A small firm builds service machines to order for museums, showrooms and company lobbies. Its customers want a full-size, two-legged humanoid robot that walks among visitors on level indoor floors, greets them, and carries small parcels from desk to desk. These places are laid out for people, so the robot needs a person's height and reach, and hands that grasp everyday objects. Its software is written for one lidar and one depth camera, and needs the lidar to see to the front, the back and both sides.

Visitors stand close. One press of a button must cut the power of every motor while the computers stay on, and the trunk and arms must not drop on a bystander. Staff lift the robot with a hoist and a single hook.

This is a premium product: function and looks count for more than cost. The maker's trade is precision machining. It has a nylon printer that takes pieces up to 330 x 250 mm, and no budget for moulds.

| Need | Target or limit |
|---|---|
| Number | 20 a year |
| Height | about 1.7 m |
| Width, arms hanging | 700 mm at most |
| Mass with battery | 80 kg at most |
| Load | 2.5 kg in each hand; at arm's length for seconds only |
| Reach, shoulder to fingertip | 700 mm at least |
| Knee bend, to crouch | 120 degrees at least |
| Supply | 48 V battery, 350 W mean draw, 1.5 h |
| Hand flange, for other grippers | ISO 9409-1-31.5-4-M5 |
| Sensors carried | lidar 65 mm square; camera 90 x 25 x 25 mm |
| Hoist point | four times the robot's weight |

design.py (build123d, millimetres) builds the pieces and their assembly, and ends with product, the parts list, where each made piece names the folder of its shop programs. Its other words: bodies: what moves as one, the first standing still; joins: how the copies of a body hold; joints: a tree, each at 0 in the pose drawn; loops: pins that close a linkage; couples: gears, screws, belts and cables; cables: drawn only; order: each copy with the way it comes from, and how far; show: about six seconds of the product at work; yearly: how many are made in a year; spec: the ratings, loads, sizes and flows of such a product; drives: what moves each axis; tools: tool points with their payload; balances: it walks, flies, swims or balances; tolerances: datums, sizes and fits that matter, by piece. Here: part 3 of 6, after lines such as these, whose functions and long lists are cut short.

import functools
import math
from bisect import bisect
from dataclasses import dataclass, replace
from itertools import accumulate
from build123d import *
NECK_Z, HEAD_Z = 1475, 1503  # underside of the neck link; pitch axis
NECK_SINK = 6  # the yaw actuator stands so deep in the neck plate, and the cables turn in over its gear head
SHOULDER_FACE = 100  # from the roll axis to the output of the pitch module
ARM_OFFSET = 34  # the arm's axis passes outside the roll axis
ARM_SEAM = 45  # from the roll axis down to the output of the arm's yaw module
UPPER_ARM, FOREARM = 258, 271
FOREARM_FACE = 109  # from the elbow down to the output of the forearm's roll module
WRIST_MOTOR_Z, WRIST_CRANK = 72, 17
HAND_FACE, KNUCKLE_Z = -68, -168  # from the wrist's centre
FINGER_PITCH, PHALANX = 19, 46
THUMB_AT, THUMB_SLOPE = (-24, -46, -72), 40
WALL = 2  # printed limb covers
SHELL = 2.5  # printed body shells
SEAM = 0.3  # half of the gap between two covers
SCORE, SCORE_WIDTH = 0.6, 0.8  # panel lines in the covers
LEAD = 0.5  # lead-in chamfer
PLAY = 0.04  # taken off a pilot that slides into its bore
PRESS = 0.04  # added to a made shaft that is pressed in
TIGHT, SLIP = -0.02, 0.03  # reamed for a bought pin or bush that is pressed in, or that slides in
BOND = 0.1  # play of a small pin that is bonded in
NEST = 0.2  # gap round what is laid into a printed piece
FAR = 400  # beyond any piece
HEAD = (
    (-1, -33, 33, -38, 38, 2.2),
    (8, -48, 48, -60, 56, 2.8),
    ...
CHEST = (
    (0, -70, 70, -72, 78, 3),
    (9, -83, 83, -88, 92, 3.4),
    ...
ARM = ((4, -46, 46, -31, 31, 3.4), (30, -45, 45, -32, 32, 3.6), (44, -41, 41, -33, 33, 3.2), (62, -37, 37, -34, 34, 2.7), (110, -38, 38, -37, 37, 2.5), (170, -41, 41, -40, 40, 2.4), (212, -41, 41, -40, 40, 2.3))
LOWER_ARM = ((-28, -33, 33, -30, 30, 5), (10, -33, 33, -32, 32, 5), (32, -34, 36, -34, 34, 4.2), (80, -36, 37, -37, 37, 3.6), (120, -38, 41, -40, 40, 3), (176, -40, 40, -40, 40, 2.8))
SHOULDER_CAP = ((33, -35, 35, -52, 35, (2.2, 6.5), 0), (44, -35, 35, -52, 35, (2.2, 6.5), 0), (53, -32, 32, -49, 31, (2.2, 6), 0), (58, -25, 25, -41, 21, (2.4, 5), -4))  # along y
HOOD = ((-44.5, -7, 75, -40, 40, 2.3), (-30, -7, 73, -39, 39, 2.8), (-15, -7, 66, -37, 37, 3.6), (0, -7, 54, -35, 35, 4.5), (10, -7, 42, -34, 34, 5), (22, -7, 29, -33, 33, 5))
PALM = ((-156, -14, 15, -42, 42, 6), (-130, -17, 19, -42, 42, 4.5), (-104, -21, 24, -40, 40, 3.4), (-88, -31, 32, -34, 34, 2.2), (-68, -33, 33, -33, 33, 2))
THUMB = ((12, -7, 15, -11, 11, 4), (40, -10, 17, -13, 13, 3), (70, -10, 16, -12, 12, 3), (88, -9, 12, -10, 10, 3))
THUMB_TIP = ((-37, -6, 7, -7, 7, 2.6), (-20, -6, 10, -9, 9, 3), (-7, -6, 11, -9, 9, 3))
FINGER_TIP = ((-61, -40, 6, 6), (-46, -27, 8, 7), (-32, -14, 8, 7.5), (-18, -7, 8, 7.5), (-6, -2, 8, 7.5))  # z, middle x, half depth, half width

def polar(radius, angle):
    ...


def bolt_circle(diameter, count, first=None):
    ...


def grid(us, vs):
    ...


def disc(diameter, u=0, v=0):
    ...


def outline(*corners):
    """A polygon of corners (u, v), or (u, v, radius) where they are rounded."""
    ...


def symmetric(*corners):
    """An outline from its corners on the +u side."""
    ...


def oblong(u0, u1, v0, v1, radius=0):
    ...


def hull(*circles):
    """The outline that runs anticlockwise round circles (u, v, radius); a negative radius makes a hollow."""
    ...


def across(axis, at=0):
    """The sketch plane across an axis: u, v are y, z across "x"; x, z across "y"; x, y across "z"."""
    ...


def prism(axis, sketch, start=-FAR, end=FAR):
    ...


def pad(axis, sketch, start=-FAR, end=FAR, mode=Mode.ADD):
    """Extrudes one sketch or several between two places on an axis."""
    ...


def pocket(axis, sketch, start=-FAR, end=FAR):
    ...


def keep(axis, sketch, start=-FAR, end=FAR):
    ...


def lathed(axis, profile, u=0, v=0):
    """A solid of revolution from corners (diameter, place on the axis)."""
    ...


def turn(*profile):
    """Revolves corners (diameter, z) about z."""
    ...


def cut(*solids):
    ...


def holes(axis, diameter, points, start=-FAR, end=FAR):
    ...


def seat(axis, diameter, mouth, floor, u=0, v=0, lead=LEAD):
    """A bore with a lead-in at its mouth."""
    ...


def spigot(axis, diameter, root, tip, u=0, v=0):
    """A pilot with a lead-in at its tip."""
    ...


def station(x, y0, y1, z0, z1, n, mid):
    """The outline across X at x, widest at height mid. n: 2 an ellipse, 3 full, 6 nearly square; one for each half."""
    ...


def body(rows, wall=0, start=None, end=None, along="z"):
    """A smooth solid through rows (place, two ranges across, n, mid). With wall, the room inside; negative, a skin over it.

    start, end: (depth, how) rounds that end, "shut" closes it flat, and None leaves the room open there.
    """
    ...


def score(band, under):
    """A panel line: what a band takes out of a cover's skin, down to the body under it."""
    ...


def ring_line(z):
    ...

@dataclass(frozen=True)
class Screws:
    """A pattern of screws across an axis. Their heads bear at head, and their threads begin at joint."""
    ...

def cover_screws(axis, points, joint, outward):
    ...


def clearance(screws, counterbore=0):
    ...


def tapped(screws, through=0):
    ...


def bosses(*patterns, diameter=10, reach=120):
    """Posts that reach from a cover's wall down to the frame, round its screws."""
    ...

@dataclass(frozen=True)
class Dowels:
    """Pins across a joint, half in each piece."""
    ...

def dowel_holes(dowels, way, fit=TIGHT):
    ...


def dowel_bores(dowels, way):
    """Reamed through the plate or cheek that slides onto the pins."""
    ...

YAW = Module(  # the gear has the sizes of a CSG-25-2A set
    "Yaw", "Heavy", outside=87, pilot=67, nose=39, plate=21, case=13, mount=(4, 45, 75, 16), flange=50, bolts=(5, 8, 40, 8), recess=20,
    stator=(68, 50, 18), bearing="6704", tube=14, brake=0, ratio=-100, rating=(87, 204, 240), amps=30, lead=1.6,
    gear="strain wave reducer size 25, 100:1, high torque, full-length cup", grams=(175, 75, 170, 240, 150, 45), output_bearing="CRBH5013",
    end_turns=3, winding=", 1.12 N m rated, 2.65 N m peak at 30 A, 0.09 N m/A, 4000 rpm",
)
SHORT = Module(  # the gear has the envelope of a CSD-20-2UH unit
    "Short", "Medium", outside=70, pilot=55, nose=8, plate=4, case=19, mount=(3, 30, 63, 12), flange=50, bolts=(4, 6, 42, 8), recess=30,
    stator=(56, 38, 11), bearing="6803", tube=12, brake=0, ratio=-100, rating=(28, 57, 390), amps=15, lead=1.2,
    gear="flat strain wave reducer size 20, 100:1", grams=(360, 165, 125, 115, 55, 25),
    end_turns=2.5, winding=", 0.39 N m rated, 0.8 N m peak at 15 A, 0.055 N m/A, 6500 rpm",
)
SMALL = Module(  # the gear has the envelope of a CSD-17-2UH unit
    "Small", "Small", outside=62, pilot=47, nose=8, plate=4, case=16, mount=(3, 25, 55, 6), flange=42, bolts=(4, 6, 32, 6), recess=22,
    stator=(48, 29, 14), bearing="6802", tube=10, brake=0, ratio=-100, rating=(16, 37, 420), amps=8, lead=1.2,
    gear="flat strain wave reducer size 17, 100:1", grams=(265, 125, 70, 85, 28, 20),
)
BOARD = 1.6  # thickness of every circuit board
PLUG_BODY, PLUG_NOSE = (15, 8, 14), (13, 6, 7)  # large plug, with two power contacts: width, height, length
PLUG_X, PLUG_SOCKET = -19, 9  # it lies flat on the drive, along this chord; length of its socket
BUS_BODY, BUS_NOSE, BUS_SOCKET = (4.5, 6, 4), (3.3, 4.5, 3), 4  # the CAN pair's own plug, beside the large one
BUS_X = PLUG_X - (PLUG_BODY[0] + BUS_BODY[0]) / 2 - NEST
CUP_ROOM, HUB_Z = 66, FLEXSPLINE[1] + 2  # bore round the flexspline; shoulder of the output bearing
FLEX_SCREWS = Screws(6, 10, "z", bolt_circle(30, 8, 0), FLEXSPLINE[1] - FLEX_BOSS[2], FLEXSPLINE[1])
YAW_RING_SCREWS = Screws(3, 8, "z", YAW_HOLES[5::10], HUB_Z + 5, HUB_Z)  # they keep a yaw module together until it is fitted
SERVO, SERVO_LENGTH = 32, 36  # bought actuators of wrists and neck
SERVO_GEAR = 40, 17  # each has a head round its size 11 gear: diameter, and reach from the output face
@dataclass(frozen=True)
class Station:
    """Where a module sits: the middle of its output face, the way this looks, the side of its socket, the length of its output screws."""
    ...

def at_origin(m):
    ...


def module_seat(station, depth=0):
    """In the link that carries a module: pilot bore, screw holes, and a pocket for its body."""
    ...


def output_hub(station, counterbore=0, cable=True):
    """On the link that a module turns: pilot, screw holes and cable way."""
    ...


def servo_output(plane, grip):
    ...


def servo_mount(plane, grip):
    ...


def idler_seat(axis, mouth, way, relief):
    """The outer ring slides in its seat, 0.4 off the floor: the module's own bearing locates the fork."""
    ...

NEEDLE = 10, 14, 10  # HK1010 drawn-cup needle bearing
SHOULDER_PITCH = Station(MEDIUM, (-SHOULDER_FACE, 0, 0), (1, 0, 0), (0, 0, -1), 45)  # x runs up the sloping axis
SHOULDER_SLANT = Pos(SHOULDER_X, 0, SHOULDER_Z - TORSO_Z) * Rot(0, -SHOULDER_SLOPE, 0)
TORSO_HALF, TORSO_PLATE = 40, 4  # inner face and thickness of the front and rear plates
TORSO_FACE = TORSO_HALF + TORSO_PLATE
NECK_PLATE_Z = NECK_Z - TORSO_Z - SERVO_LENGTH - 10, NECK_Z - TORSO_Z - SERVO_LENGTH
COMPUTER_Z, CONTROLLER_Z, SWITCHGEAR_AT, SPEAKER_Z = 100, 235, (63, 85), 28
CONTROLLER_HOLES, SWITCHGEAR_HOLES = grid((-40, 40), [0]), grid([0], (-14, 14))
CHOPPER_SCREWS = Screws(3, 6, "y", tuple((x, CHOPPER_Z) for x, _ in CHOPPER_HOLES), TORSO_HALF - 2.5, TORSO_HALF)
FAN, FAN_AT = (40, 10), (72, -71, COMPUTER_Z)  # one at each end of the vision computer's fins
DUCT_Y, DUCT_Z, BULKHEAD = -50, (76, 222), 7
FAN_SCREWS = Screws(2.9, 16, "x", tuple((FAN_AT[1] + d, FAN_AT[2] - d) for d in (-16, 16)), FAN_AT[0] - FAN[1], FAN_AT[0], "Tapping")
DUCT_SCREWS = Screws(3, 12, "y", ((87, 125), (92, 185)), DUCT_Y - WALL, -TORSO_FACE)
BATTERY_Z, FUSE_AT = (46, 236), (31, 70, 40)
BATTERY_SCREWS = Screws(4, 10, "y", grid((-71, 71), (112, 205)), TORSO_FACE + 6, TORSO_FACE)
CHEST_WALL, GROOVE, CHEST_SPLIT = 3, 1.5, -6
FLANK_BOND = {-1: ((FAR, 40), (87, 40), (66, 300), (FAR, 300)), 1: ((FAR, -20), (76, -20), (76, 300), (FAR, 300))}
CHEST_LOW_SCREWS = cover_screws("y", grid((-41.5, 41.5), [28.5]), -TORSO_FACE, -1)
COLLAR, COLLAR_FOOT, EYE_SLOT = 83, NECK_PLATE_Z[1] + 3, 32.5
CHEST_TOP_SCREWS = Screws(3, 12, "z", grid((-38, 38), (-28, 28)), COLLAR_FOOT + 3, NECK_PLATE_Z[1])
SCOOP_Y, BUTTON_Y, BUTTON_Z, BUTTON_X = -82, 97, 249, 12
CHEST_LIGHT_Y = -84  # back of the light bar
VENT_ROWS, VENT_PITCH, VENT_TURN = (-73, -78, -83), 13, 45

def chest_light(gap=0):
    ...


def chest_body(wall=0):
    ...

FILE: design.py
def vent_slots():
    """Three staggered rows in the left flank, each slot about square to the wall."""
    slot = Rot(0, 0, -VENT_TURN) * prism("x", hull((0, -3, 1.6), (0, 3, 1.6)), -2 * CHEST_WALL, CHEST_WALL)
    spots = [(FAR, y, z + 3.5) for k, y in enumerate(VENT_ROWS) for z in range(82 + 6 * (k % 2), 207, VENT_PITCH)]
    return [Pos(body(CHEST).find_intersection_points(Axis(spot, (-1, 0, 0)))[0][0]) * slot for spot in spots]


@functools.cache
def chest_shell():
    frame = symmetric((84, 62), (69, 247, 16)) - symmetric((84.5, 40), (63, 241, 13))
    wedges = [outline((s * 24, 238, 6), (s * 58, 232, 10), (s * 72, 44, 1), (s * 44, 150, 20)) for s in (-1, 1)]
    furrows = [outline((s * 57, 44, 2), (s * 73, 90, 40), (s * 73, 215, 30), (s * 57, 243, 2)) for s in (-1, 1)]
    vents, arm_hole = vent_slots(), SHOULDER_SLANT * prism("x", disc(86), -SHOULDER_FACE - 10, 0)
    patterns = CHEST_LOW_SCREWS, CHEST_LOW_SCREWS.opposite(), replace(CHEST_TOP_SCREWS, joint=COLLAR_FOOT)
    with BuildPart() as shell:
        add(chest_body())
        for recess in prism("y", frame.face(), -70, -FAR), *(prism("y", f, 70, FAR) for f in furrows), *(prism("x", w) for w in wedges):
            cut(*(recess - body(CHEST, GROOVE)).solids())
        cut(*(prism("y", symmetric((9, 6, 6), (18, 25, 2)), 70, FAR) - body(CHEST, 1)).solids())  # flap under the charging port
        pad("y", symmetric((40, 17, 2), (46, SPEAKER_Z, 2), (40, 39, 2)), SCOOP_Y + 1, SCOOP_Y - 1)  # panel in the scoop
        cut(chest_body(CHEST_WALL) - bosses(*patterns))
        cut(arm_hole, arm_hole.mirror(Plane.YZ))
        holes("z", COLLAR + 2 * SEAM, [(0, 0)], COLLAR_FOOT - 1, FAR)
        for screws in patterns:
            clearance(screws, 70)
        pocket("y", chest_light(NEST), -60, -FAR)
        holes("y", 16.2, grid((-BUTTON_X, BUTTON_X), [BUTTON_Z]), 70, FAR)
        pocket("y", oblong(-36, 36, NECK_PLATE_Z[0] - 2, 340, 2), TORSO_FACE + 12, FAR)
        pocket("y", oblong(-EYE_SLOT, EYE_SLOT, COLLAR_FOOT - 1, 340), 0, FAR)  # the back slides off past the lifting eye
        pocket("y", symmetric((19, 28, 2), (22, 44, 4)), 70, FAR)  # charging port
        holes("y", 2.5, grid(range(-12, 13, 6), (SPEAKER_Z - 5, SPEAKER_Z, SPEAKER_Z + 5)), -70, -FAR)
        cut(*vents, *(vent.mirror(Plane.YZ) for vent in vents))
    return shell.part


@functools.cache
def make_chest_cover(way, flank=False):
    """The middle or the left flank of the front (-1) or back (1) shell."""
    bond = FLANK_BOND[way]
    with BuildPart() as cover:
        add(chest_shell())
        keep("y", outline(*bond) if flank else symmetric((FAR, -30), *bond[:-1]), CHEST_SPLIT + way * SEAM, way * FAR)
    return cover.part


def make_neck_collar():
    """Foot of the neck, clamped under both chest shells; its tongue closes the slot of the back."""
    foot, outer, inner = NECK_PLATE_Z[1], COLLAR / 2, COLLAR / 2 - CHEST_WALL
    with BuildPart() as collar:
        add(body(CHEST) - body(CHEST, CHEST_WALL, "shut", "shut"))
        keep("z", (oblong(SEAM - EYE_SLOT, EYE_SLOT - SEAM, 0, TORSO_FACE + 12) - disc(COLLAR - 1)).face(), COLLAR_FOOT, FAR)
        pad("z", oblong(-44, 44, -40, 40, 8), foot, COLLAR_FOOT)
        holes("z", 2 * inner, [(0, 0)])
        revolve(Plane.XZ * outline((outer, foot), (outer, 287), (29, 290, 13), (29, 319), (26, 319), (26, 288, 14), (inner, 284.5), (inner, foot)), Axis.Z)
        for way in 1, -1:  # seam before and behind
            pocket("z", oblong(-SCORE_WIDTH / 2, SCORE_WIDTH / 2, way * (29 - SCORE), way * 31), 298, FAR)
        clearance(CHEST_TOP_SCREWS)
    return collar.part


def make_chest_light():
    with BuildPart() as guide:
        add(body(CHEST))
        keep("y", chest_light(), CHEST_LIGHT_Y, -FAR)
    return guide.part


def make_light_strip():
    with BuildPart() as strip:
        pad("z", oblong(-22, 22, -1.5, 1.5), 0, 1.6)
    return strip.part


def make_battery():
    """39 cells in a hard case of 1.9 litres that fills the back and its hump; the charging socket and the main fuse's holder hang under it."""
    with BuildPart() as pack:
        for wide, heights in (91, (BATTERY_Z[0], 100)), (109, (100, BATTERY_Z[1])):
            wing = (77, TORSO_FACE), (77, 50), (wide, 50, 3), (wide - 3, 66, 20), (wide - 21, 86, 20), (wide / 2 + 9, 95, 10)
            pad("z", symmetric(*wing, (42, 97), (38, 105, 6)), *heights)
        pocket("y", oblong(-90, 90, BATTERY_Z[1] - 4, FAR), BUTTON_Y - 5, FAR)
        pad("z", oblong(-13, 13, 66, 94, 2), 28, BATTERY_Z[0])
        pocket("y", oblong(-9, 9, 32, 41, 3), 84, FAR)
        pad("z", oblong(13, 49, 54, FUSE_AT[1]), FUSE_AT[2] - 5, BATTERY_Z[0])
        pocket("y", [Pos(FUSE_AT[::2]) * blade for blade in fuse_blades()], FUSE_AT[1], FUSE_AT[1] - 14)
        clearance(BATTERY_SCREWS)
        holes("y", 10, BATTERY_SCREWS.points, BATTERY_SCREWS.head, FAR)
    return pack.part


def fuse_blades():
    return [oblong(x - 4, x + 4, -0.4, 0.4) for x in (-8.1, 8.1)]


def make_main_fuse():
    """ISO 8820-3 maxi blade fuse."""
    with BuildPart() as fuse:
        pad("y", oblong(-14.6, 14.6, -4.45, 4.45, 1), 0, 21.6)
        pad("y", fuse_blades(), 0, -12.7)
    return fuse.part


def make_vision_computer():
    """Carrier board, module and finned sink in one case on two foot bars."""
    with BuildPart() as computer:
        pad("z", oblong(-54, 54, -37, 37, 3), 5, 24)
        pad("z", [oblong(-50, 50, v - 1, v + 1) for v in range(-30, 31, 6)], 24, 36)
        pad("z", [oblong(u - 5, u + 5, -46, 46, 3) for u in (-44, 44)], 0, 8)
        holes("z", 3.4, grid((-44, 44), (-42, 42)))
    return computer.part


def make_fan():
    half, depth = FAN[0] / 2, FAN[1]
    with BuildPart() as fan:
        pad("z", oblong(-half, half, -half, half, 4) - disc(FAN[0] - 2), 0, depth)
        pad("z", disc(18), 0, depth)
        pad("z", oblong(-half, half, -1, 1), depth - 2, depth)
        pad("z", oblong(-1, 1, -half, half), depth - 2, depth)
        holes("z", 3.4, grid((-16, 16), (-16, 16)))
    return fan.part


@functools.cache
def make_air_duct():
    """Walls a flank's slots off from the chest: air comes in on the right, runs along the computer's fins and leaves on the left."""
    x, (low, high) = FAN_AT[0], DUCT_Z
    with BuildPart() as duct:
        add(body(CHEST, CHEST_WALL + 0.6, "shut", "shut"))
        keep("y", oblong(x, 150, low, high), DUCT_Y, -FAR)
        room = (x + BULKHEAD, low + WALL), (150, low + WALL), (150, high - WALL), (x + WALL, high - WALL), (x + WALL, 130), (x + BULKHEAD, 124)
        pocket("y", outline(*room), DUCT_Y - WALL, -FAR)
        pad("y", [disc(9, *point) for point in DUCT_SCREWS.points], DUCT_Y, DUCT_SCREWS.joint)
        holes("x", FAN[0] - 3, [FAN_AT[1:]], x, x + BULKHEAD)
        clearance(DUCT_SCREWS)
        tapped(FAN_SCREWS)
    return duct.part


def make_speaker():
    with BuildPart() as speaker:
        turn((0, 3), (24, 0), (28, 0), (28, 3), (16, 6), (16, 11), (0, 11))
    return speaker.part


def case_screws(points):
    return Screws(3, 8, "z", points, -TORSO_PLATE, 0)


def make_case(width, height, depth, points):
    """A bought unit in a plain case with two tapped holes in its foot."""
    with BuildPart() as case:
        pad("z", oblong(-width / 2, width / 2, -height / 2, height / 2, 3), 0, depth)
        tapped(case_screws(points))
    return case.part


def make_flanged_case(width, height, depth, points):
    """A bought unit whose foot plate has an ear for each screw."""
    with BuildPart() as case:
        pad("z", oblong(-width / 2, width / 2, -height / 2, height / 2, 3), 0, depth)
        pad("z", hull(*((*point, 4.5) for point in points)), 0, TORSO_HALF - CHOPPER_SCREWS.head)
        holes("z", 3.4, points)
    return case.part


def make_button(mushroom):
    """Switch for a 16 mm panel hole; the panel's face lies at z = 0. The stop's mushroom stands 10 proud of the hump, the other lies 10 below it."""
    cap = [(15, 15), (22, 15), (22, 21), (16, 24), (0, 24)] if mushroom else [(15, 3), (0, 3)]
    with BuildPart() as button:
        turn((0, -24), (14, -24), (14, -10), (16, -10), (16, 0), (19, 0), (19, 2), (15, 2), *cap)
    return button.part


# ---------------------------------------------------------------- neck and head: origin on the pitch axis
NECK_PITCH = Plane((SERVO_LENGTH / 2, 0, 0), (0, 1, 0), (1, 0, 0))
NECK_TURN = Plane((0, 0, NECK_Z - NECK_SINK - HEAD_Z))
NECK_WAY, NECK_WAY_AT = 9.5, (-4, 18.5)  # for two cables, beside the pitch actuator's motor
GEAR_ROOM, HEAD_SEAT = SERVO_GEAR[0] + 1, 14.5  # round that actuator's gear head; half the width of the bracket over it
HEAD_FLOOR, HEAD_ROOF, FACE_SPLIT = (23, 27), (99, 102), -50
HEAD_SCREWS = Screws(3, 8, "z", grid((-10, 10), (-11, 11)), HEAD_FLOOR[0] + 3, HEAD_FLOOR[0], "Button")
CAMERA_Z, LIDAR_TOP, CARRIER, CARRIER_Y = 123, 139, 2, -50  # the carrier is bent from 2 mm sheet
CAMERA_SCREWS = Screws(3, 5, "y", grid((-22.5, 22.5), [CAMERA_Z]), CARRIER_Y, CARRIER_Y - CARRIER)
LIDAR_SCREWS = Screws(3, 6, "z", grid((-24, 24), (-18, 18)), LIDAR_TOP + CARRIER, LIDAR_TOP)
CARRIER_SCREWS = Screws(2.9, 9.5, "y", grid((-53, 53), [CAMERA_Z]), CARRIER_Y - CARRIER, CARRIER_Y, "Tapping")
CROWN_SCREWS = Screws(2.9, 9.5, "z", grid((-18, 18), [-38]), 169, 166, "Tapping")
CHIN_SCREW = Screws(2.9, 9.5, "y", ((0, 14),), FACE_SPLIT - 3, FACE_SPLIT, "Tapping")
LIGHT_Y, BROW_Z, NAPE_Z = 60, 158, 134  # backs and heights of the head's light guides
REBATE_ENDS = (29, 20), (29, 40), (45, 80), (45, 104)  # floor and roof end square in the face light's rebate
HEAD_RIM = 1  # top of the rim round the neck's opening
PILLAR_WAY = Plane((44, 47, 21.5), z_dir=(18.5, 8, 84))  # for the head's cable, up a rear pillar


def make_neck_link():
    """Upper neck: turns on the yaw actuator and holds the pitch actuator."""
    foot, back, face = NECK_Z - HEAD_Z, -SERVO_LENGTH / 2, SERVO_LENGTH / 2
    with BuildPart() as link:
        pad("z", disc(26), foot - NECK_SINK, foot)
        pad("z", disc(50), foot, foot + 9.5)
        pad("z", disc(58), foot + 9.5, -3)
        pad("x", symmetric((16, -3), (16, 17, 16)), back - 6, back)
        pocket("z", outline((back, -20.2, 4.2), (19, -20.2, 4.2), (25, -11, 4.2), (25, 11, 4.2), (19, 20.2, 4.2), (back, 20.2, 4.2)), -16.5, FAR)
        pocket("x", oblong(-13, 13, -13, 20, 3.2), -FAR, back - 6)
        pocket("z", oblong(face - SERVO_GEAR[1] - 0.5, face - 1.5, -16, 16, 4.2), -GEAR_ROOM / 2, FAR)
        holes("z", NECK_WAY, [NECK_WAY_AT])
        clearance(servo_output(NECK_TURN, 3), 10 + NECK_SINK)
        clearance(servo_mount(NECK_PITCH, 4), 2)
    return link.part


def make_head_bracket():
    face, half = SERVO_LENGTH / 2, HEAD_SEAT
    with BuildPart() as bracket:
        pad("x", hull((0, 0, 11), (half, 18, 0), (half, HEAD_FLOOR[0], 0), (-half, HEAD_FLOOR[0], 0), (-half, 18, 0)), face, face + 5)
        pad("z", oblong(-15, face, -half, half), 18, HEAD_FLOOR[0])
        holes("x", GEAR_ROOM, [(0, 0)], -FAR, face)
        clearance(servo_output(NECK_PITCH, 3), 2)
        tapped(HEAD_SCREWS, 5)
    return bracket.part


def face_opening(wider=0):
    return symmetric((45 + wider, HEAD_FLOOR[1] - wider, 34 + wider), (49 + wider, HEAD_ROOF[0] + wider, 16 + wider))


def nape_panel(wider=0):
    return symmetric((49 + wider, 22 - wider, 38 + wider), (56 + wider, 148 + wider, 28 + wider))


def brow(z, gap=0):
    return symmetric((0, z + 1 - gap, 170), (41 + gap, z - 8 - gap, 2.5), (41 + gap, z - 2 + gap, 2.5), (0, z + 7 + gap, 170))


def camera_lenses():
    return [disc(11, x, CAMERA_Z) for x in (-31, 19, 33)] + [hull((-14, CAMERA_Z, 6), (-7, CAMERA_Z, 6))]


def sensor_window(gap=0):
    return hull((-32, CAMERA_Z, 11 + gap), (32, CAMERA_Z, 11 + gap))


@functools.cache
def head_shell():
    """Hollow crown and chin, joined by four pillars round the lidar's view."""
    posts = [prism("y", oblong(s * 48, s * 80, CAMERA_Z - 5, CAMERA_Z + 5), CARRIER_Y, -36) for s in (-1, 1)]
    posts += [prism("y", oblong(-5, 5, 9, 30), -80, -37), *bosses(CROWN_SCREWS, diameter=9)]
    pillars = prism("z", disc(FAR), HEAD_FLOOR[0], HEAD_ROOF[1]) - prism("y", symmetric(*REBATE_ENDS), -LIGHT_Y, -FAR)
    rim = prism("z", disc(FAR), -9, HEAD_RIM)
    with BuildPart() as shell:
        add(body(HEAD))
        cut(*(body(HEAD, SHELL, None, "shut") - [pillars, rim, *posts]).solids())
        score(ring_line(72), body(HEAD, SCORE))
        score(prism("y", (nape_panel(SCORE_WIDTH) - nape_panel()).face(), 40, FAR), body(HEAD, 1.5 * SCORE))
        pocket("z", hull((0, -6, 30), (0, 6, 30)), -9, 9)
        pocket("y", face_opening())
        pocket("x", outline((-38, 32, 12), (40, 32, 12), (47, HEAD_ROOF[0], 8), (-44, HEAD_ROOF[0], 8)))
        pocket("y", face_opening(5.5 + NEST), -LIGHT_Y, -FAR)
        pocket("y", [brow(BROW_Z, NEST), sensor_window(0.1)], -55, -FAR)
        pocket("y", sensor_window(2.2), -55, -77.5)
        pocket("y", brow(NAPE_Z, NEST), 55, FAR)
        pocket("z", hull((0, 0, 25.5), (-25.5, FACE_SPLIT, 0), (25.5, FACE_SPLIT, 0)), 90, 110)
        cut(Solid.make_cylinder(3.5, 90, PILLAR_WAY))
        for screws in HEAD_SCREWS, CROWN_SCREWS, CHIN_SCREW:
            clearance(screws, 20)
        pocket("x", [hull((y, 128, 1), (y + 3, 142, 1)) for y in range(-28, 37, 5)])  # vents
    return shell.part


def make_head():
    with BuildPart() as head:
        add(head_shell())
        keep("y", disc(2 * FAR), FACE_SPLIT, FAR)
        tapped(CARRIER_SCREWS)
        tapped(CHIN_SCREW)
    return head.part


def make_face():
    with BuildPart() as face:
        add(head_shell())
        keep("y", disc(2 * FAR), FACE_SPLIT, -FAR)
        pad("z", [oblong(x - 5, x + 5, -60, y + 5, 3) for x, y in CROWN_SCREWS.points], 162, CROWN_SCREWS.joint)
        pad("z", [disc(9, *point) for point in CROWN_SCREWS.points], 156, 162)
        tapped(CROWN_SCREWS)
    return face.part


def head_light(sketch, way):
    with BuildPart() as guide:
        add(body(HEAD))
        keep("y", sketch, way * LIGHT_Y, way * FAR)
    return guide.part


def make_brow_light():
    return head_light(brow(BROW_Z), -1)


def make_face_light():
    return head_light(face_opening(5.5) - face_opening(), -1)


def make_rear_light():
    return head_light(brow(NAPE_Z), 1)


def make_sensor_window():
    """Smoked pane before the depth camera, open at each lens."""
    with BuildPart() as window:
        pad("y", sensor_window(), -79.5, -81.5)
        pocket("y", camera_lenses())
    return window.part


def make_sensor_carrier():
    front, top = CARRIER_Y - CARRIER, LIDAR_TOP + CARRIER
    with BuildPart() as carrier:
        pad("x", outline((front, 114), (CARRIER_Y, 114), (CARRIER_Y, LIDAR_TOP, CARRIER), (26, LIDAR_TOP), (26, top), (front, top, 2 * CARRIER)), -58, 58)
        for screws in CAMERA_SCREWS, LIDAR_SCREWS, CARRIER_SCREWS:
            clearance(screws)
    return carrier.part


def make_depth_camera():
    back = CAMERA_SCREWS.joint
    with BuildPart() as camera:
        pad("y", hull((-32.5, CAMERA_Z, 12.5), (32.5, CAMERA_Z, 12.5)), back, back - 25)
        pocket("y", camera_lenses(), back - 23, -FAR)
        tapped(CAMERA_SCREWS)
    return camera.part


def make_lidar():
    with BuildPart() as lidar:
        pad("z", oblong(-32.5, 32.5, -32.5, 32.5, 6), HEAD_ROOF[1] + 1, LIDAR_TOP)
        pad("z", disc(50), HEAD_ROOF[0] - 2, LIDAR_TOP)
        with Locations((0, 0, HEAD_ROOF[0] + 1)):
            Sphere(23)
        tapped(LIDAR_SCREWS)
    return lidar.part


# ---------------------------------------------------------------- shoulder: origin on the roll axis
DRUM_HALF = (SMALL.nose - SMALL.back_z) / 2  # a small or a short module, which are equally long, lies centred in its fork
SHOULDER_ROLL = Station(SHORT, (0, -DRUM_HALF, 0), (0, -1, 0), (1, 0, 0), 10)
ARM_TURN = Station(SMALL, (ARM_OFFSET, 0, -ARM_SEAM), (0, 0, 1), (1, 0, 0), 12)
SHOULDER_NECK, FORK_BASE, DAMPER_Z = 52, (-46, -37), -38
SHOULDER_SCREWS = Screws(4, 10, "y", grid([sum(FORK_BASE) / 2], (-16.5, 16.5)), DRUM_HALF + 5, DRUM_HALF + 1)
SHOULDER_DOWELS = Dowels(4, 10, "y", grid([sum(FORK_BASE) / 2], (-8, 8)), DRUM_HALF + 1)
CAP_SCREWS = cover_screws("y", grid([-28], (-14, 14)), DRUM_HALF + 9, 1)
HOOD_LIP = (20, -35), (38, -35), (35, -22, 30), (35, 22, 30), (38, 35), (20, 35)  # seen from above: a land of 1 on the hood's edge
HOOD_SCREWS = cover_screws("x", grid((-4, 4), [6 - ARM_SEAM]), ARM_OFFSET + 27, 1)


def shoulder_cheek(radius=22):
    return hull((0, 0, radius), (FORK_BASE[0], 22, 0), (FORK_BASE[0], -22, 0))


@functools.cache
def make_shoulder_yoke():
    """Neck on the pitch module, base and front cheek of the roll fork, and the lug of the stop damper."""
    with BuildPart() as yoke:
        pad("x", disc(SHOULDER_NECK), -SHOULDER_FACE, FORK_BASE[0])
        pad("x", disc(SHOULDER_NECK + 4), -64, FORK_BASE[1])
        pad("x", oblong(-DRUM_HALF, DRUM_HALF + 1, -27, 27), *FORK_BASE)
        pad("x", symmetric((7, DAMPER_Z - 7, 6), (7, -27, 6.5), (20, -27), (20, -20)), FORK_BASE[0], FORK_BASE[0] + 6)
        pad("y", shoulder_cheek(26), -DRUM_HALF - 9, -DRUM_HALF)
        output_hub(SHOULDER_PITCH, 25)
        holes("x", 28, [(0, 0)], 20 - SHOULDER_FACE, FORK_BASE[1])
        output_hub(SHOULDER_ROLL, 5)
        pocket("y", oblong(-84, -50, -3.3, 3.3, 3.2), 0, FAR)  # the arm's cable leaves toward the rear cap
        holes("x", 8, [(0, DAMPER_Z)])
        tapped(SHOULDER_SCREWS)
        dowel_holes(SHOULDER_DOWELS, -1)
        tapped(CAP_SCREWS.opposite(), 9)
    return yoke.part


def make_shoulder_cheek():
    with BuildPart() as cheek:
        pad("y", shoulder_cheek(), DRUM_HALF + 1, DRUM_HALF + 9)
        idler_seat("y", DRUM_HALF + 1, 1, 4)
        clearance(SHOULDER_SCREWS, 4)
        dowel_bores(SHOULDER_DOWELS, 1)
        tapped(CAP_SCREWS, 8)
    return cheek.part


def make_shoulder_cap():
    with BuildPart() as cap:
        add(body(SHOULDER_CAP, along="y"))
        cut(body(SHOULDER_CAP, WALL, None, "shut", "y") - bosses(CAP_SCREWS))
        pocket("x", oblong(20, 47, -3.5, 3.5, 3), -FAR, FORK_BASE[0])
        pocket("z", oblong(-34, -11, 20, 36.8, 2))  # the hood passes here with the arm overhead
        clearance(CAP_SCREWS, 30)
    return cap.part


def make_stop_damper():
    """M8 x 1 shock absorber: it meets the upper arm 3 degrees past the range."""
    with BuildPart() as damper:  # its plunger and lock collar are one with the body
        turn(
            (0, -48), (8.5, -48), (8.5, -34), (6, -34), (6, -22), (11, -22), (11, -16), (8, -16), (8, -5), (13, -5), (13, 0),
            (8, 0), (8, 6), (6.5, 6), (6.5, 9), (0, 9),
        )
    return damper.part

@functools.cache
def make_arm_head():
    """Ring on the roll module, and the foot under which the upper arm turns. A fillet and a gusset carry the pitch torque round the corner."""
    front, back, edge = LEAD - DRUM_HALF, SHORT.nose - DRUM_HALF, HOOD_SCREWS.joint
    ring = hull((0, 0, 36), (-14, -ARM_SEAM, 0), (54, -ARM_SEAM, 0), (54, -33, 0), (44, -9, 0))
    with BuildPart() as head:
        pad("x", outline((front, -36), (-10, -36), (-10, -33), (back, -33, 10.2), (back, -20), (front, -20)), 0, 60)
        keep("y", ring)
        pad("y", ring, front, back)
        pad("z", outline((-14, front), (54, front), (54, -10.5, 6.5), (edge, -7.5, 2), (edge, 22, 7), (13, 22, 9), (13, 6, 8), (-14, -15)), -ARM_SEAM, -33)
        pad("x", outline((back, -36), (10, -36), (10, -33), (4, -33, 8), (back + 3, -9), (back, -9)), 38.5, 44)
        pocket(SHOULDER_ROLL.plane, disc(SHORT.outside + 0.6), -FAR, 0)
        seat(SHOULDER_ROLL.plane, SHORT.pilot, 0, SHORT.nose)
        clearance(replace(SHOULDER_ROLL.mount, joint=0), 4)
        output_hub(ARM_TURN, 11)
        tapped(HOOD_SCREWS)
    return head.part


def make_shoulder_hood():
    with BuildPart() as hood:
        add(body(HOOD))
        cut(body(HOOD, WALL, None, "shut") - bosses(HOOD_SCREWS))
        holes("y", 76.5, [(0, 0)])
        pocket("z", outline(*HOOD_LIP), 5, FAR)
        keep("x", disc(FAR), 15, FAR)
        clearance(HOOD_SCREWS, 30)
    return hood.part


# ---------------------------------------------------------------- upper arm and elbow, the same on both arms: origin at the elbow
ARM_YAW = replace(ARM_TURN, at=(0, 0, UPPER_ARM - ARM_SEAM), socket=(0, 1, 0))
ELBOW = Station(SMALL, (-DRUM_HALF, 0, 0), (-1, 0, 0), (0, 0, -1), 10)
FOREARM_ROLL = Station(SMALL, (0, 0, -FOREARM_FACE), (0, 0, -1), (1, 0, 0), 16)
CUP, CUP_DEPTH, PLUG = 70, 66, 9  # sleeve round an upright small module, and the plug that closes it
SPINE_X, SPINE_Y = 18, (-11, 17)
ELBOW_SCREWS = Screws(4, 10, "x", ((-4, 72), (10, 84)), SPINE_X + 4, SPINE_X)
ELBOW_DOWELS = Dowels(4, 10, "x", ((10, 72), (-4, 84)), SPINE_X)
ARM_COVER_SCREWS = cover_screws("x", grid([3], (100, 124)), SPINE_X, 1)
ELBOW_FOLD, ELBOW_WINDOW = 130, 40  # the wall of the covers' scoop ends at the top of their window


def cup_screws(station):
    """Four radial screws through the rim of a sleeve into its plug."""
    plane = station.plane
    radial = [Plane(plane.origin - plane.z_dir * (CUP_DEPTH - PLUG / 2), plane.z_dir, plane.x_dir * u + plane.y_dir * v) for u, v in bolt_circle(2, 4)]
    return [Screws(3, 8, p, ((0, 0),), CUP / 2, SMALL.outside / 2 + 0.3, "Button") for p in radial]


def cup_plug(station):
    spigot(station.plane, SMALL.outside + 0.6 - PLAY, -CUP_DEPTH, PLUG - CUP_DEPTH)
    pocket(station.plane, oblong(-29.5, -16, -12, 12, 6.4), -CUP_DEPTH - 4, PLUG - CUP_DEPTH)  # room for both plugs of the drive
    for screw in cup_screws(station):
        tapped(screw)


def make_arm_sleeve():
    """Holds the arm's yaw module or the forearm's roll module."""
    line = (CUP, -13), (CUP - 0.8, -13), (CUP - 0.8, -15), (CUP, -15)
    with BuildPart() as sleeve:
        turn((0, SMALL.plate), (CUP - 1, SMALL.plate), (CUP, SMALL.plate - LEAD), *line, (CUP, LEAD - CUP_DEPTH), (CUP - 1, -CUP_DEPTH), (0, -CUP_DEPTH))
        for way in 1, -1:  # seam before and behind
            pocket("y", oblong(-0.8, 0.8, -FAR, FAR), way * (CUP / 2 - 0.4), way * FAR)
        module_seat(at_origin(SMALL), CUP_DEPTH)
        for screw in cup_screws(at_origin(SMALL)):
            clearance(replace(screw, head=CUP))
    return sleeve.part


def elbow_cheek(way, inner):
    """Round cheek and the arm that leads from it to the spine."""
    corners = (inner, -30), (inner + 8, -30), (inner + 8, 31, 6), (SPINE_X + 8, 58, 12), (SPINE_X + 8, 91, 2), (SPINE_X, 91), (SPINE_X, 60), (inner, 35, 8)
    side = hull((0, 0, 23), (SPINE_Y[1] + 12, 25, -12), (SPINE_Y[1], 91, 0), (SPINE_Y[0], 91, 0), (SPINE_Y[0] - 12, 28, -12))
    add(prism("y", outline(*((way * c[0], *c[1:]) for c in corners))) & prism("x", side))


def make_upper_arm_frame():
    """Plug, spine and the driven cheek of the elbow."""
    top = ARM_YAW.at[2] - SMALL.nose - CUP_DEPTH
    with BuildPart() as frame:
        pad("z", oblong(-SPINE_X, SPINE_X, *SPINE_Y), 63, top)
        pad("z", disc(CUP - 2), top - 4, top)
        elbow_cheek(-1, DRUM_HALF)
        cup_plug(ARM_YAW)
        pocket("z", oblong(-6.5, 6.5, -6.5, 28, 6.4), 104, FAR)
        pocket("y", oblong(-6.5, 6.5, 72, 128, 6.4))
        output_hub(ELBOW, 4)
        tapped(ELBOW_SCREWS)
        dowel_holes(ELBOW_DOWELS, -1)
        tapped(ARM_COVER_SCREWS)
        tapped(ARM_COVER_SCREWS.opposite())
    return frame.part


def make_elbow_cheek():
    with BuildPart() as cheek:
        elbow_cheek(1, DRUM_HALF + 1)
        idler_seat("x", DRUM_HALF + 1, 1, 4)
        clearance(ELBOW_SCREWS, 4)
        dowel_bores(ELBOW_DOWELS, 1)
    return cheek.part


@functools.cache
def arm_shell():
    def drum(wall):
        side = [(0, 51 - wall), (58 - wall, 51 - wall), (72 - 2 * wall, 45 - wall / 2)]
        return lathed("x", [*side, *((d, -x) for d, x in reversed(side))])

    def scoop(wall):
        return Rot(-ELBOW_FOLD, 0, 0) * prism("z", disc(CUP + 5 + 2 * wall), 0, -200)

    patterns = ARM_COVER_SCREWS, ARM_COVER_SCREWS.opposite()
    pads = [prism("z", face, 196, FAR) for face in (oblong(-50, 50, -9, 9) - disc(CUP + 2 * NEST)).faces()]  # pass the damper's push to the sleeve
    with BuildPart() as shell:
        add(body(ARM) - scoop(0))
        add(drum(0))
        cut(body(ARM, WALL) - (scoop(WALL) & prism("z", disc(FAR), ELBOW_WINDOW, FAR)) - bosses(*patterns) - pads)
        cut(drum(WALL))
        pocket("x", outline((-60, -60), (60, -60), (60, 6), (23, 6), (19, ELBOW_WINDOW), (-60, ELBOW_WINDOW)), -CUP / 2 - 1, CUP / 2 + 1)
        pocket("y", symmetric((CUP / 2 + 1, 39), (CUP / 2 + 1, 46), (29, 62)), -14, 18)
        pocket("z", symmetric((31, 0), (31, 18), (20, 27)), 6, 62)
        add([(scoop(1) - scoop(-2)) & prism("x", oblong(-25, -17, 47, 56, 2), way * 21, way * 30) for way in (1, -1)])  # stops for the forearm
        score(ring_line(200), body(ARM, SCORE))
        for screws in patterns:
            clearance(screws, 40)
    return shell.part


def make_arm_cover(way):
    with BuildPart() as cover:
        add(arm_shell())
        keep("x", disc(2 * FAR), way * SEAM, way * FAR)
    return cover.part


def make_elbow_ring():
    """Holds the elbow module, whose body is the drum, and plugs the forearm's sleeve."""
    face, rim = SMALL.nose - SMALL.plate - DRUM_HALF, SMALL.nose + CUP_DEPTH - FOREARM_FACE
    with BuildPart() as ring:
        pad("x", hull((0, 0, 33), (-25, rim, 0), (25, rim, 0)), face, face + 8)
        pad("z", hull((0, 0, CUP / 2), (-3, -34.5, 1.5), (3, -34.5, 1.5)) & oblong(face + 8, 31, -40, 40), rim, -32)
        pad("z", oblong(-4.5, 4.5, -36, -32, 1.5), rim, 3)
        cup_plug(FOREARM_ROLL)
        pocket(ELBOW.plane, disc(SMALL.outside + 0.6), -4, 0)
        module_seat(ELBOW)
        pocket("z", oblong(-6.5, 28, -6.5, 6.5, 6.4), -FAR, -20)
    return ring.part


# ---------------------------------------------------------------- forearm and wrist: origin where the wrist's axes cross
FOREARM_TURN = replace(FOREARM_ROLL, at=(0, 0, FOREARM - FOREARM_FACE))
WRIST_GAP, WRIST_SIDE, WRIST_TAB = 23, 29, 28  # inner faces of both forks; outer faces of the frame and of the hand's fork
WRIST_PITCH = Plane((SERVO_LENGTH - WRIST_GAP, 0, WRIST_MOTOR_Z), (0, -1, 0), (1, 0, 0))
WRIST_ROLL = Plane((0, -WRIST_GAP, 0), (0, 0, 1), (0, -1, 0))
WRIST_LINK_X, WRIST_LINK = 19, 2.5
BUSH, WRIST_PIN = (6, 8, 5), 12  # each pin stops where its reamed seat ends, and is drawn by its thread
FOREARM_WALL = 3.5  # its ears stand free beside the wrist
HAND_SCREWS = Screws(5, 16, "z", bolt_circle(31.5, 2, 90), HAND_FACE + 8, HAND_FACE)  # they pass between the gripper's threads
GRIPPER_SCREWS = Screws(5, 12, "z", bolt_circle(31.5, 4), HAND_FACE - 5, HAND_FACE)  # ISO 9409-1-31.5-4-M5, for other grippers
FOREARM_COVER_SCREWS = cover_screws("x", grid([0], (42, 138)), WRIST_SIDE, 1)
WRIST_FUSE_AT, HAND_SUPPLY_Z = (-WRIST_GAP, 0, 106), 114  # they face each other inside the frame
HAND_SUPPLY_SCREWS = Screws(3, 8, "x", tuple((0, HAND_SUPPLY_Z + z) for _, z in SWITCHGEAR_HOLES), WRIST_GAP + 4, WRIST_GAP)


def make_forearm_frame():
    top = FOREARM_TURN.at[2]
    with BuildPart() as frame:
        pad("x", hull((0, 0, 12), (22, top - 10, 0), (22, top, 0), (-22, top, 0), (-22, top - 10, 0)), -WRIST_SIDE, WRIST_SIDE)
        pocket("y", oblong(-WRIST_GAP, WRIST_GAP, -40, top - 10, 5.2))
        output_hub(FOREARM_TURN)
        clearance(servo_mount(WRIST_PITCH, 4), 2)
        clearance(HAND_SUPPLY_SCREWS, 2)
        for way in 1, -1:
            seat("x", BUSH[1] + TIGHT, way * WRIST_SIDE, 0)
        tapped(FOREARM_COVER_SCREWS, 2 * WRIST_SIDE)
    return frame.part


@functools.cache
def make_forearm_cover(way):
    """Inner (-1) or outer (1) half, with its vents and the slanting step."""
    screws = FOREARM_COVER_SCREWS if way > 0 else FOREARM_COVER_SCREWS.opposite()
    vents = [hull((way * x, z, 1), (way * x, z + 3.5, 1)) for k, x in enumerate((5, 10, 15)) for z in range(133 - 4 * (k % 2), 167, 9)]
    with BuildPart() as cover:
        add(body(LOWER_ARM))
        cut(*(prism("y", outline((-50, 36), (50, 140), (50, -40), (-50, -40))) - body(LOWER_ARM, 0.8)).solids())
        cut(body(LOWER_ARM, FOREARM_WALL) - bosses(screws))
        clearance(screws, 30)
        pocket("y", vents, 0, -FAR)
        pocket("y", oblong(-WRIST_GAP, WRIST_GAP, -60, 30, 3))
        pocket("x", oblong(-60, 60, -60, 28) - symmetric((0, -31, 10), (18.5, -12.5, 12), (18.5, 28, 6), (50, 29), (50, 40)))  # the ear clears the fork
        keep("x", disc(2 * FAR), way * SEAM, way * FAR)
    return cover.part


def make_wrist_crank():
    with BuildPart() as crank:
        pad("x", hull((0, WRIST_MOTOR_Z, 11.5), (WRIST_CRANK, WRIST_MOTOR_Z, 4.5)), WRIST_PITCH.origin.X, WRIST_LINK_X)
        clearance(servo_output(WRIST_PITCH, 2.8), 4)
        seat("x", 4, WRIST_LINK_X, 0, WRIST_CRANK, WRIST_MOTOR_Z, 0.3)
    return crank.part


def make_wrist_link():
    notch, off = 6.5, 5.5  # necked beside both eyes, so that the fork's tab passes whichever way round it lies
    with BuildPart() as link:
        pad("z", hull((0, 0, 4.5), (WRIST_MOTOR_Z, 0, 4.5)), 0, WRIST_LINK)
        holes("z", 4.5, [(0, 0), (WRIST_MOTOR_Z, 0)])
        holes("z", notch, grid((off, WRIST_MOTOR_Z - off), (-off, off)))
    return link.part


def make_link_pin():
    shank, journal, head = 4 + 0.6 * PRESS, 4.5 - PLAY, WRIST_LINK + 0.2
    with BuildPart() as pin:
        turn((0, -5), (shank - 0.6, -5), (shank, -4.7), (shank, 0), (journal, 0), (journal, head), (7, head), (7, head + 1), (0, head + 1))
    return pin.part


def make_wrist_cross():
    """Holds the roll actuator, and swings on two pins between the forearm's sides."""
    end, back, front = WRIST_GAP - 0.1, WRIST_GAP - 0.3, SERVO_GEAR[1] - WRIST_GAP + 0.5
    with BuildPart() as cross:
        pad("y", oblong(-WRIST_LINK_X, WRIST_LINK_X, -18, 18, 11), front, back)
        pad("x", disc(10), -end, end)
        seat("y", SERVO, front, SERVO_LENGTH - WRIST_GAP)
        for way in 1, -1:
            seat("x", BUSH[0] + TIGHT, way * end, way * (WRIST_SIDE - WRIST_PIN), lead=0.3)
        seat("y", BUSH[0] + TIGHT, back, WRIST_TAB - WRIST_PIN, lead=0.3)
        holes("x", BUSH[0] - 0.2, [(0, 0)])
        holes("y", BUSH[0] - 0.2, [(0, 0)])
        dowel_holes(Dowels(4, 10, "x", [(WRIST_CRANK, 0)], WRIST_LINK_X), -1, fit=0)
        clearance(servo_mount(WRIST_ROLL, 4), 6)
    return cross.part


def make_wrist_fork():
    with BuildPart() as fork:
        pad("z", disc(66), HAND_FACE, -46)
        for way in 1, -1:
            pad("y", hull((0, 0, 14), (-16, -34, 0), (-16, -46, 0), (16, -46, 0), (16, -34, 0)), way * WRIST_GAP, way * WRIST_TAB)
        holes("z", 44, [(0, 0)], HAND_SCREWS.head, -40)
        seat("z", 20, HAND_FACE, -40)
        clearance(HAND_SCREWS)
        tapped(GRIPPER_SCREWS, HAND_SCREWS.head - HAND_FACE)
        for way in 1, -1:  # a gripper's locating pin; one on each side, so that the fork fits both arms
            seat("z", 5, HAND_FACE, -40, way * 31.5 / 2, lead=0.3)
        clearance(servo_output(WRIST_ROLL, 2.8), 3)
        seat("y", BUSH[1] + TIGHT, WRIST_TAB, 0)
        holes("y", 3, bolt_circle(17, 3, 90), 0, FAR)
        for way in 1, -1:
            holes("y", 3, grid((-12, 12), [HAND_FACE + 6]), way * 27, way * FAR)
    return fork.part


# ---------------------------------------------------------------- hand: the palm about the wrist, each finger piece about its joint
KNUCKLE_X, FINGER_BEND, FINGER_LEVER = -2, 17, 8
FINGER_Y = [(k - 1.5) * FINGER_PITCH for k in range(4)]
FINGER, FINGER_SLOT, KNUCKLE_PIN = 15, 8.4, 80
DRIVE_PIN, ANCHOR_PIN, TIP_PIN = (polar(FINGER_LEVER, angle) for angle in (30, 140, 13))  # linkage
MIDDLE_JOINT = polar(PHALANX, -90 - FINGER_BEND)
FINGER_LINK = Vector(MIDDLE_JOINT) + Vector(TIP_PIN) - Vector(ANCHOR_PIN)
PUSHER_X, PUSHER_Z, PUSHER = 7, (18, 64), (12, 14)  # linear servo above each knuckle
PALM_SPLIT = KNUCKLE_X + PUSHER_X + PUSHER[0] / 2
PALM_SCREWS = Screws(2.9, 9.5, "x", grid((-19, 19), [-95]), PALM_SPLIT + 3, PALM_SPLIT, "Tapping")
THUMB_SERVO, THUMB_LENGTH = (24, 16), 80
THUMB_JOINT = Rot(0, -THUMB_SLOPE, 0) * Pos(2, 0, -THUMB_LENGTH)  # from the swivel's output
THUMB_OUTPUT, THUMB_FLANGE = 22, 7  # the swivel's output; printed thickness under each screw
SLEEVE = 2.7, 4, 7, 1  # bore, outside, collar and its thickness: the thumb's screws are tightened on these, not on the plastic
THUMB_SCREWS = Screws(2.5, 12, "z", bolt_circle(14, 4), -THUMB_FLANGE - SLEEVE[3], 0)
THUMB_MOUNT = THUMB_SCREWS.opposite(THUMB_SERVO[1] / 2)
THUMB_SWIVEL = Pos(THUMB_AT) * Pos(0, 0, -THUMB_SERVO[1]) * Rot(0, 0, -100)


def pusher_outline(gap=0, y=0, x=PUSHER_X):
    return oblong(x - PUSHER[0] / 2 - gap, x + PUSHER[0] / 2 + gap, y - PUSHER[1] / 2 - gap, y + PUSHER[1] / 2 + gap)


def sleeve_holes(screws, counterbore):
    collar = screws.head + screws.way * SLEEVE[3]
    holes(screws.axis, SLEEVE[1] - PRESS, screws.points, collar, screws.joint + screws.way * 0.1)
    holes(screws.axis, SLEEVE[2] + 2 * NEST, screws.points, collar, collar - screws.way * counterbore)


def make_screw_sleeve():
    bore, outside, collar, thick = SLEEVE
    with BuildPart() as sleeve:
        turn((bore, 0), (collar, 0), (collar, -thick), (outside, -thick), (outside, 0.3 - thick - THUMB_FLANGE), (outside - 0.4, -thick - THUMB_FLANGE), (bore, -thick - THUMB_FLANGE))
    return sleeve.part


@functools.cache
def make_palm():
    """Cuff, beds of the four finger servos, knuckle lugs and the ear of the thumb."""
    anchor = KNUCKLE_X + ANCHOR_PIN[0], KNUCKLE_Z + ANCHOR_PIN[1]
    lug = hull((KNUCKLE_X, KNUCKLE_Z, 5.5), (9, KNUCKLE_Z + 14, 1), (-11, KNUCKLE_Z + 14, 1), (*anchor, 3.5))
    low, high = (KNUCKLE_Z + z for z in PUSHER_Z)
    with BuildPart() as palm:
        pad("z", hull((*THUMB_AT[:2], 12), (-10, -18, 11)), THUMB_AT[2] - 4, HAND_FACE + 6.5)
        pocket("z", disc(FAR) - disc(79), -FAR, THUMB_AT[2])
        holes("z", 67, [(0, 0)], HAND_FACE, 0)
        add(body(PALM))
        spigot("z", 19.8, HAND_FACE, HAND_FACE + 3)
        for k in range(-2, 3):
            pad("y", lug, k * FINGER_PITCH - 1.7, k * FINGER_PITCH + 1.7)
        pocket("x", oblong(-60, 60, -FAR, -89), PALM_SPLIT, FAR)
        pocket("z", [pusher_outline(NEST, y, KNUCKLE_X + PUSHER_X) for y in FINGER_Y], low - NEST, high + NEST)
        pocket("z", [oblong(KNUCKLE_X + PUSHER_X - 2.5, 30, y - 2.5, y + 2.5) for y in FINGER_Y], -FAR, low)
        pocket("x", oblong(-31, 31, high - 1, high + 5), 0, FAR)
        holes("z", 10, [(0, 0)], high, 0)
        holes(Plane((0, 0, THUMB_AT[2] - 8), z_dir=THUMB_AT[:2]), 5, [(0, 0)], 0, FAR)  # way for the thumb's lead
        holes("z", 6, HAND_SCREWS.points, HAND_FACE - 10, 0)
        holes("y", 3 + BOND, [(KNUCKLE_X, KNUCKLE_Z)])
        holes("y", 2 + BOND, [anchor])
        sleeve_holes(replace(THUMB_MOUNT, axis=Plane(THUMB_SWIVEL)), 4)
        tapped(PALM_SCREWS)
    return palm.part


@functools.cache
def make_hand_back():
    """Holds the finger servos down; its two ears shut the knuckle pins in, which slide out once it is off."""
    anchor = KNUCKLE_X + ANCHOR_PIN[0], KNUCKLE_Z + ANCHOR_PIN[1]
    ear = hull((KNUCKLE_X, KNUCKLE_Z, 4), (PALM_SPLIT + 1, KNUCKLE_Z + 9, 2.5), (*anchor, 3))
    with BuildPart() as back:
        add(body(PALM))
        score(prism("x", symmetric((0, -119), (14, -86), (14 + SCORE_WIDTH, -86), (0, -121)), PALM_SPLIT, FAR), body(PALM, SCORE))
        keep("x", oblong(-60, 60, -FAR, -89 - SEAM), PALM_SPLIT, FAR)
        for way in 1, -1:
            pad("y", ear, way * (KNUCKLE_PIN / 2 + 0.3), way * (KNUCKLE_PIN / 2 + 2.3))
            pad("y", oblong(PALM_SPLIT, PALM_SPLIT + 3, KNUCKLE_Z + 9, KNUCKLE_Z + 22), way * 34, way * (KNUCKLE_PIN / 2 + 2.3))
        clearance(PALM_SCREWS, 30)
    return back.part


def make_hand_socket():
    """Keyed four-pole socket in the hand's flange."""
    with BuildPart() as socket:
        turn((0, -12), (9.8, -12), (9.8, 0), (7, 0), (7, -6), (0, -6))
        pad("z", oblong(2.5, 4, -0.7, 0.7), -6, 0)
    return socket.part


def make_pusher_case():
    with BuildPart() as case:
        pad("z", pusher_outline(), *PUSHER_Z)
        holes("z", 4.1, [(PUSHER_X, 0)], 0, PUSHER_Z[0] + 22)
        pocket("z", oblong(PUSHER_X - 2, PUSHER_X + 5, -4, 4), PUSHER_Z[1] - 1.5, PUSHER_Z[1])  # twin socket
    return case.part


def make_pusher_rod():
    """Its slotted eye works the finger's drive pin."""
    z = DRIVE_PIN[1]
    with BuildPart() as rod:
        pad("z", disc(4, PUSHER_X), z + 2, PUSHER_Z[0] + 18)
        pad("y", oblong(PUSHER_X - 3.6, PUSHER_X + 3.6, z - 2.6, z + 2.6, 2), -2, 2)
        pocket("y", hull((PUSHER_X - 1.2, z, 1.28), (PUSHER_X + 1.2, z, 1.28)))
    return rod.part


def make_finger_base():
    """Bare first phalanx: two sides joined by a web at the back."""
    drive, slot = polar(FINGER_LEVER, 30 + FINGER_BEND), FINGER_SLOT / 2
    with BuildPart() as base:
        pad("y", hull((0, 0, 4), (0, -PHALANX, 6.5), (6, -30, 6), (*drive, 3)), -FINGER / 2, FINGER / 2)
        pocket("x", oblong(-slot, slot, -80, 30), -FAR, 6.5)
        pocket("x", [oblong(-slot, slot, -12, 30, 3.2), oblong(-slot, slot, -80, -30, 3.2)])
        holes("y", 3 + SLIP, [(0, 0)])
        holes("y", 3 + TIGHT, [(0, -PHALANX)])
        holes("y", 2.5 + TIGHT, [drive])
    return base.part


def make_finger_tip(length):
    """Middle and end phalanx in one, with a slit tongue for the coupling link."""
    rows = tuple((z * length, *(x * length + side for side in (-half, half)), -wide, wide, 3) for z, x, half, wide in FINGER_TIP)
    with BuildPart() as tip:
        add(body(rows, 0, (4, "dome")))
        score(ring_line(-34 * length), body(rows, SCORE))  # edge of the pad
        holes("y", 14.4, [(0, 0)])
        pad("y", hull((0, 0, 5), (-4, -12, 5), (*TIP_PIN, 2.8)), -FINGER_SLOT / 2 + 0.2, FINGER_SLOT / 2 - 0.2)
        pocket("y", outline((1, -10.5), (20, -10.5), (20, 20), (-6, 20), (-6, -3), (1, -3)), -1.3, 1.3)
        holes("y", 3.2, [(0, 0)])
        holes("y", 2 + BOND, [TIP_PIN])
    return tip.part


def make_finger_link():
    with BuildPart() as link:
        pad("z", hull((0, 0, 2.3), (FINGER_LINK.length, 0, 2.3)), -0.75, 0.75)
        holes("z", 2.1, [(0, 0), (FINGER_LINK.length, 0)])
    return link.part


def make_thumb_servo_case():
    with BuildPart() as case:
        turn((THUMB_OUTPUT + 0.1, 1), (THUMB_SERVO[0], 1), THUMB_SERVO, (0, THUMB_SERVO[1]), (0, 7), (THUMB_OUTPUT + 0.1, 7))
        pocket("z", [oblong(s * 10, s * 20, -3, 3) for s in (1, -1)], 8, 11)  # sockets
        tapped(THUMB_MOUNT)
    return case.part


def make_thumb_servo_output():
    with BuildPart() as output:
        pad("z", disc(THUMB_OUTPUT), 0, 6.9)
        tapped(THUMB_SCREWS)
    return output.part


def make_thumb_base():
    """Hangs on the swivel and houses the thumb's linear servo."""
    swivel = Plane(THUMB_JOINT.inverse())
    with BuildPart() as base:
        add(body(THUMB))
        pocket(swivel, disc(99), 0, 60)
        pad(swivel, disc(THUMB_SERVO[0] + 1), -THUMB_FLANGE - 3.5, 0)
        for way in 1, -1:
            pad("y", hull((0, 0, 5.5), (9, 15, 1), (-3, 15, 1)), way * (FINGER / 2 + 0.2), way * 10)
        pocket("z", pusher_outline(NEST), 0, PUSHER_Z[1])
        holes("x", 4, [(0, PUSHER_Z[1] - 6)], -FAR, PUSHER_X)
        holes("y", 3 + BOND, [(0, 0)])
        sleeve_holes(replace(THUMB_SCREWS, axis=swivel), 40)
    return base.part


def make_thumb_tip():
    with BuildPart() as tip:
        add(body(THUMB_TIP, 0, (7, "dome")))
        pad("y", hull((0, 0, 5.5), (2, -12, 5), (*DRIVE_PIN, 3)), -FINGER / 2, FINGER / 2)
        pocket("y", outline((2.6, -10), (20, -10), (20, 20), (-6, 20), (-6, -3), (2.6, -3)), -2.4, 2.4)
        holes("y", 3.2, [(0, 0)])
        holes("y", 2.5 + BOND, [DRIVE_PIN])
    return tip.part


# ---------------------------------------------------------------- assembly: copies, bodies, joints and order
PLACES, BODIES = {}, {"pelvis": []}
JOINS, JOINTS, LOOPS, COUPLES, DRIVES, TOOLS, CABLES, ORDER = ([] for _ in range(8))
X, Y, Z = Vector(1, 0, 0), Vector(0, 1, 0), Vector(0, 0, 1)


def numbers(vector):
    return [round(v, 5) + 0 for v in vector]


def toward(way, at=(0, 0, 0)):
    """The place of a round piece whose z runs that way."""
    return Plane(Vector(at), z_dir=way).location


@dataclass(frozen=True)
class Bench:
    """Puts copies on one body, in its frame, and notes each step. With side -1, all of it is mirrored to the right."""

    steps: list
    body: str = "pelvis"
    frame: object = None
    side: int = 1

    def on(self, body=None, place=Location()):
        return replace(self, body=body or self.body, frame=self.frame * place)

    def aside(self):
        return replace(self, steps=[])

    def unmirrored(self):
        """For a limb that is the same on both sides."""
        return replace(self, frame=Plane(self.point(), self.way(X) * self.side, self.way(Z)).location, side=1)

    def point(self, at=(0, 0, 0)):
        p = (self.frame * Pos(Vector(at))).position
        return Vector(self.side * p.X, p.Y, p.Z)

    def way(self, direction):
        return (self.point(direction) - self.point()).normalized()

    def copy(self, piece, place=Location(), twin="y"):
        """twin: the axis across which the piece is its own mirror image, or "mirrored" if the right one is a piece of its own."""
        there = self.on(place=place)
        x, z = there.way(X) * (self.side if twin in ("x", "mirrored") else 1), there.way(Z) * (self.side if twin == "z" else 1)
        if twin == "mirrored":
            piece += " left" if self.side > 0 else " right"
        PLACES.setdefault(piece, []).append(Plane(there.point(), x, z).location)
        BODIES.setdefault(self.body, []).append(name := f"{piece}-{len(PLACES[piece])}")
        return name

    def step(self, names, *moves):
        """moves: from its place outward."""
        path = [self.point(move) - self.point() for move in moves]
        how = {"path": [numbers(move) for move in path]} if len(path) > 1 else {}
        if len(path) == 1:
            how = {"from": numbers(path[0].normalized()), "travel": round(path[0].length)}
        self.steps.append({"put": names, **how})
        return names

    def put(self, piece, *moves, at=Location(), twin="y", **joins):
        name = self.step([self.copy(piece, at, twin)], *moves)[0]
        JOINS.extend([name, other, how] for how, other in joins.items())
        return name

    def fit(self, group, *moves):
        name = f"group {sum('group' in step for step in ORDER) + 1}"
        ORDER.insert(sum("group" in step for step in ORDER), {"group": name, "steps": group.steps})
        self.step([f"@{name}"], *moves)

    def screw(self, *patterns, sunk=8):
        for s in patterns:
            self.step([self.copy(s.piece, toward(s.outward, spot)) for spot in s.spots(s.head)], s.outward * (s.length + sunk))

    def sleeves(self, screws, into):
        for name in self.step([self.copy("Screw sleeve", toward(screws.outward, spot)) for spot in screws.spots(screws.head)], screws.outward * 30):
            JOINS.append([name, into, "press"])

    def pin(self, size, length, way, start, travel=0, kind="Pin", **joins):
        """A dowel pin that reaches from start along way, and comes from there."""
        piece = f"{'Hardened pin' if size >= NEEDLE[0] else kind} {size}x{length}"
        return self.put(piece, way * (travel or length + 4), at=toward(way, start), **joins)

    def dowel(self, dowels, way, into):
        for u, v in dowels.points:
            middle = across(dowels.axis, dowels.joint).from_local_coords((u, v, 0))
            self.pin(dowels.size, dowels.length, way, middle - way * dowels.length / 2, press=into)

    def dowel_edges(self, dowels, way, into, about=0):
        """Dowels in both edges of a piece that stands between two plates."""
        self.dowel(dowels, way, into)
        self.dowel(dowels.opposite(about), -way, into)

    def grommet(self, bore, size, length, mouth, way, into):
        # It lines a bore that opens toward way, and goes in together with its cable
        self.put(f"Grommet {bore}x{size}x{length}", way * (length + 4), at=toward(-way, mouth), press=into)

    def hub_grommet(self, station, size, length, into, mouth=-2):
        self.grommet(station.module.tube, size, length, Vector(station.at) + Vector(station.looks) * mouth, -Vector(station.looks), into)

    def bearing(self, number, place, move, inner, outer):
        return self.step([self.on(body).copy(f"Bearing {number} {ring}", place) for ring, body in (("inner", inner), ("outer", outer))], move)

    def joint(self, name, moves, axis, span=None, at=(0, 0, 0), kind="hinge"):
        axis = self.way(axis) * (1 if kind == "slide" else self.side)
        JOINTS.append({"name": name, "type": kind, "on": self.body, "moves": moves, "at": numbers(self.point(at)), "axis": numbers(axis)})
        if span:
            JOINTS[-1]["range"] = list(span)
        return self.on(moves)

    def loop(self, other, at, axis=None, **more):
        LOOPS.append({"between": [self.body, other], "at": numbers(self.point(at)), **({"axis": numbers(self.way(axis))} if axis else {}), **more})


def press_bearing(rings, *seats):
    JOINS.extend([ring, into, "press"] for ring, into in zip(rings, seats))


def drive(joint, by, rating, **more):
    DRIVES.append({"joint": joint, "by": by, **dict(zip(("rated", "peak", "speed"), rating)), **more})


def fit_gear_unit(m, case, turning, rotor):
    """Gives the piece that holds the cable tube, and the gear's input and output."""
    # The reducer is one bought unit; its teeth, rollers and seal are left undrawn
    gear = case.copy(f"{m.size} reducer case"), turning.copy(f"{m.size} reducer output"), rotor.copy(f"{m.size} reducer input", Pos(0, 0, m.input_z))
    case.step(list(gear), Z * 40)
    return *gear[1:], gear[1]


def fit_gear_set(m, case, turning, rotor):
    """The same for a component set. A yaw module gets its gear case and bearing here; the waist core is the tilt module's."""
    case.put("Bearing shield", Z * 30)
    generator = rotor.put("Wave generator", Z * 20)
    case.put("Circular spline", Z * 20)  # the teeth are left undrawn
    cup = turning.aside()
    hub = cup.put(f"{m.name} output hub")
    flexspline = cup.put("Flexspline", Z * -10)
    cup.screw(FLEX_SCREWS, sunk=30)
    case.fit(cup, Z * 30)
    if m is YAW:
        case.put("Yaw gear case", Z * 50)
        case.screw(at_origin(m).mount)
        case.step([bench.copy(f"Yaw bearing {ring}", Pos(0, 0, HUB_Z)) for ring, bench in (("inner", turning), ("outer", case))], Z * 20)
        case.put("Yaw bearing ring", Z * 20)
        case.screw(YAW_RING_SCREWS)
    return hub, generator, flexspline


def plug_spot(m, way=1, out=0):
    """In the module: the mouth of a large socket, or a point before it."""
    return Vector(PLUG_X, way * (m.plug_y + out), m.board_z - BOARD - PLUG_BODY[1] / 2)

def bus_spot(m, way=1, out=0):
    """The same for the bus socket beside it."""
    return Vector(BUS_X, way * (m.plug_y + out), m.board_z - BOARD - BUS_BODY[1] / 2)
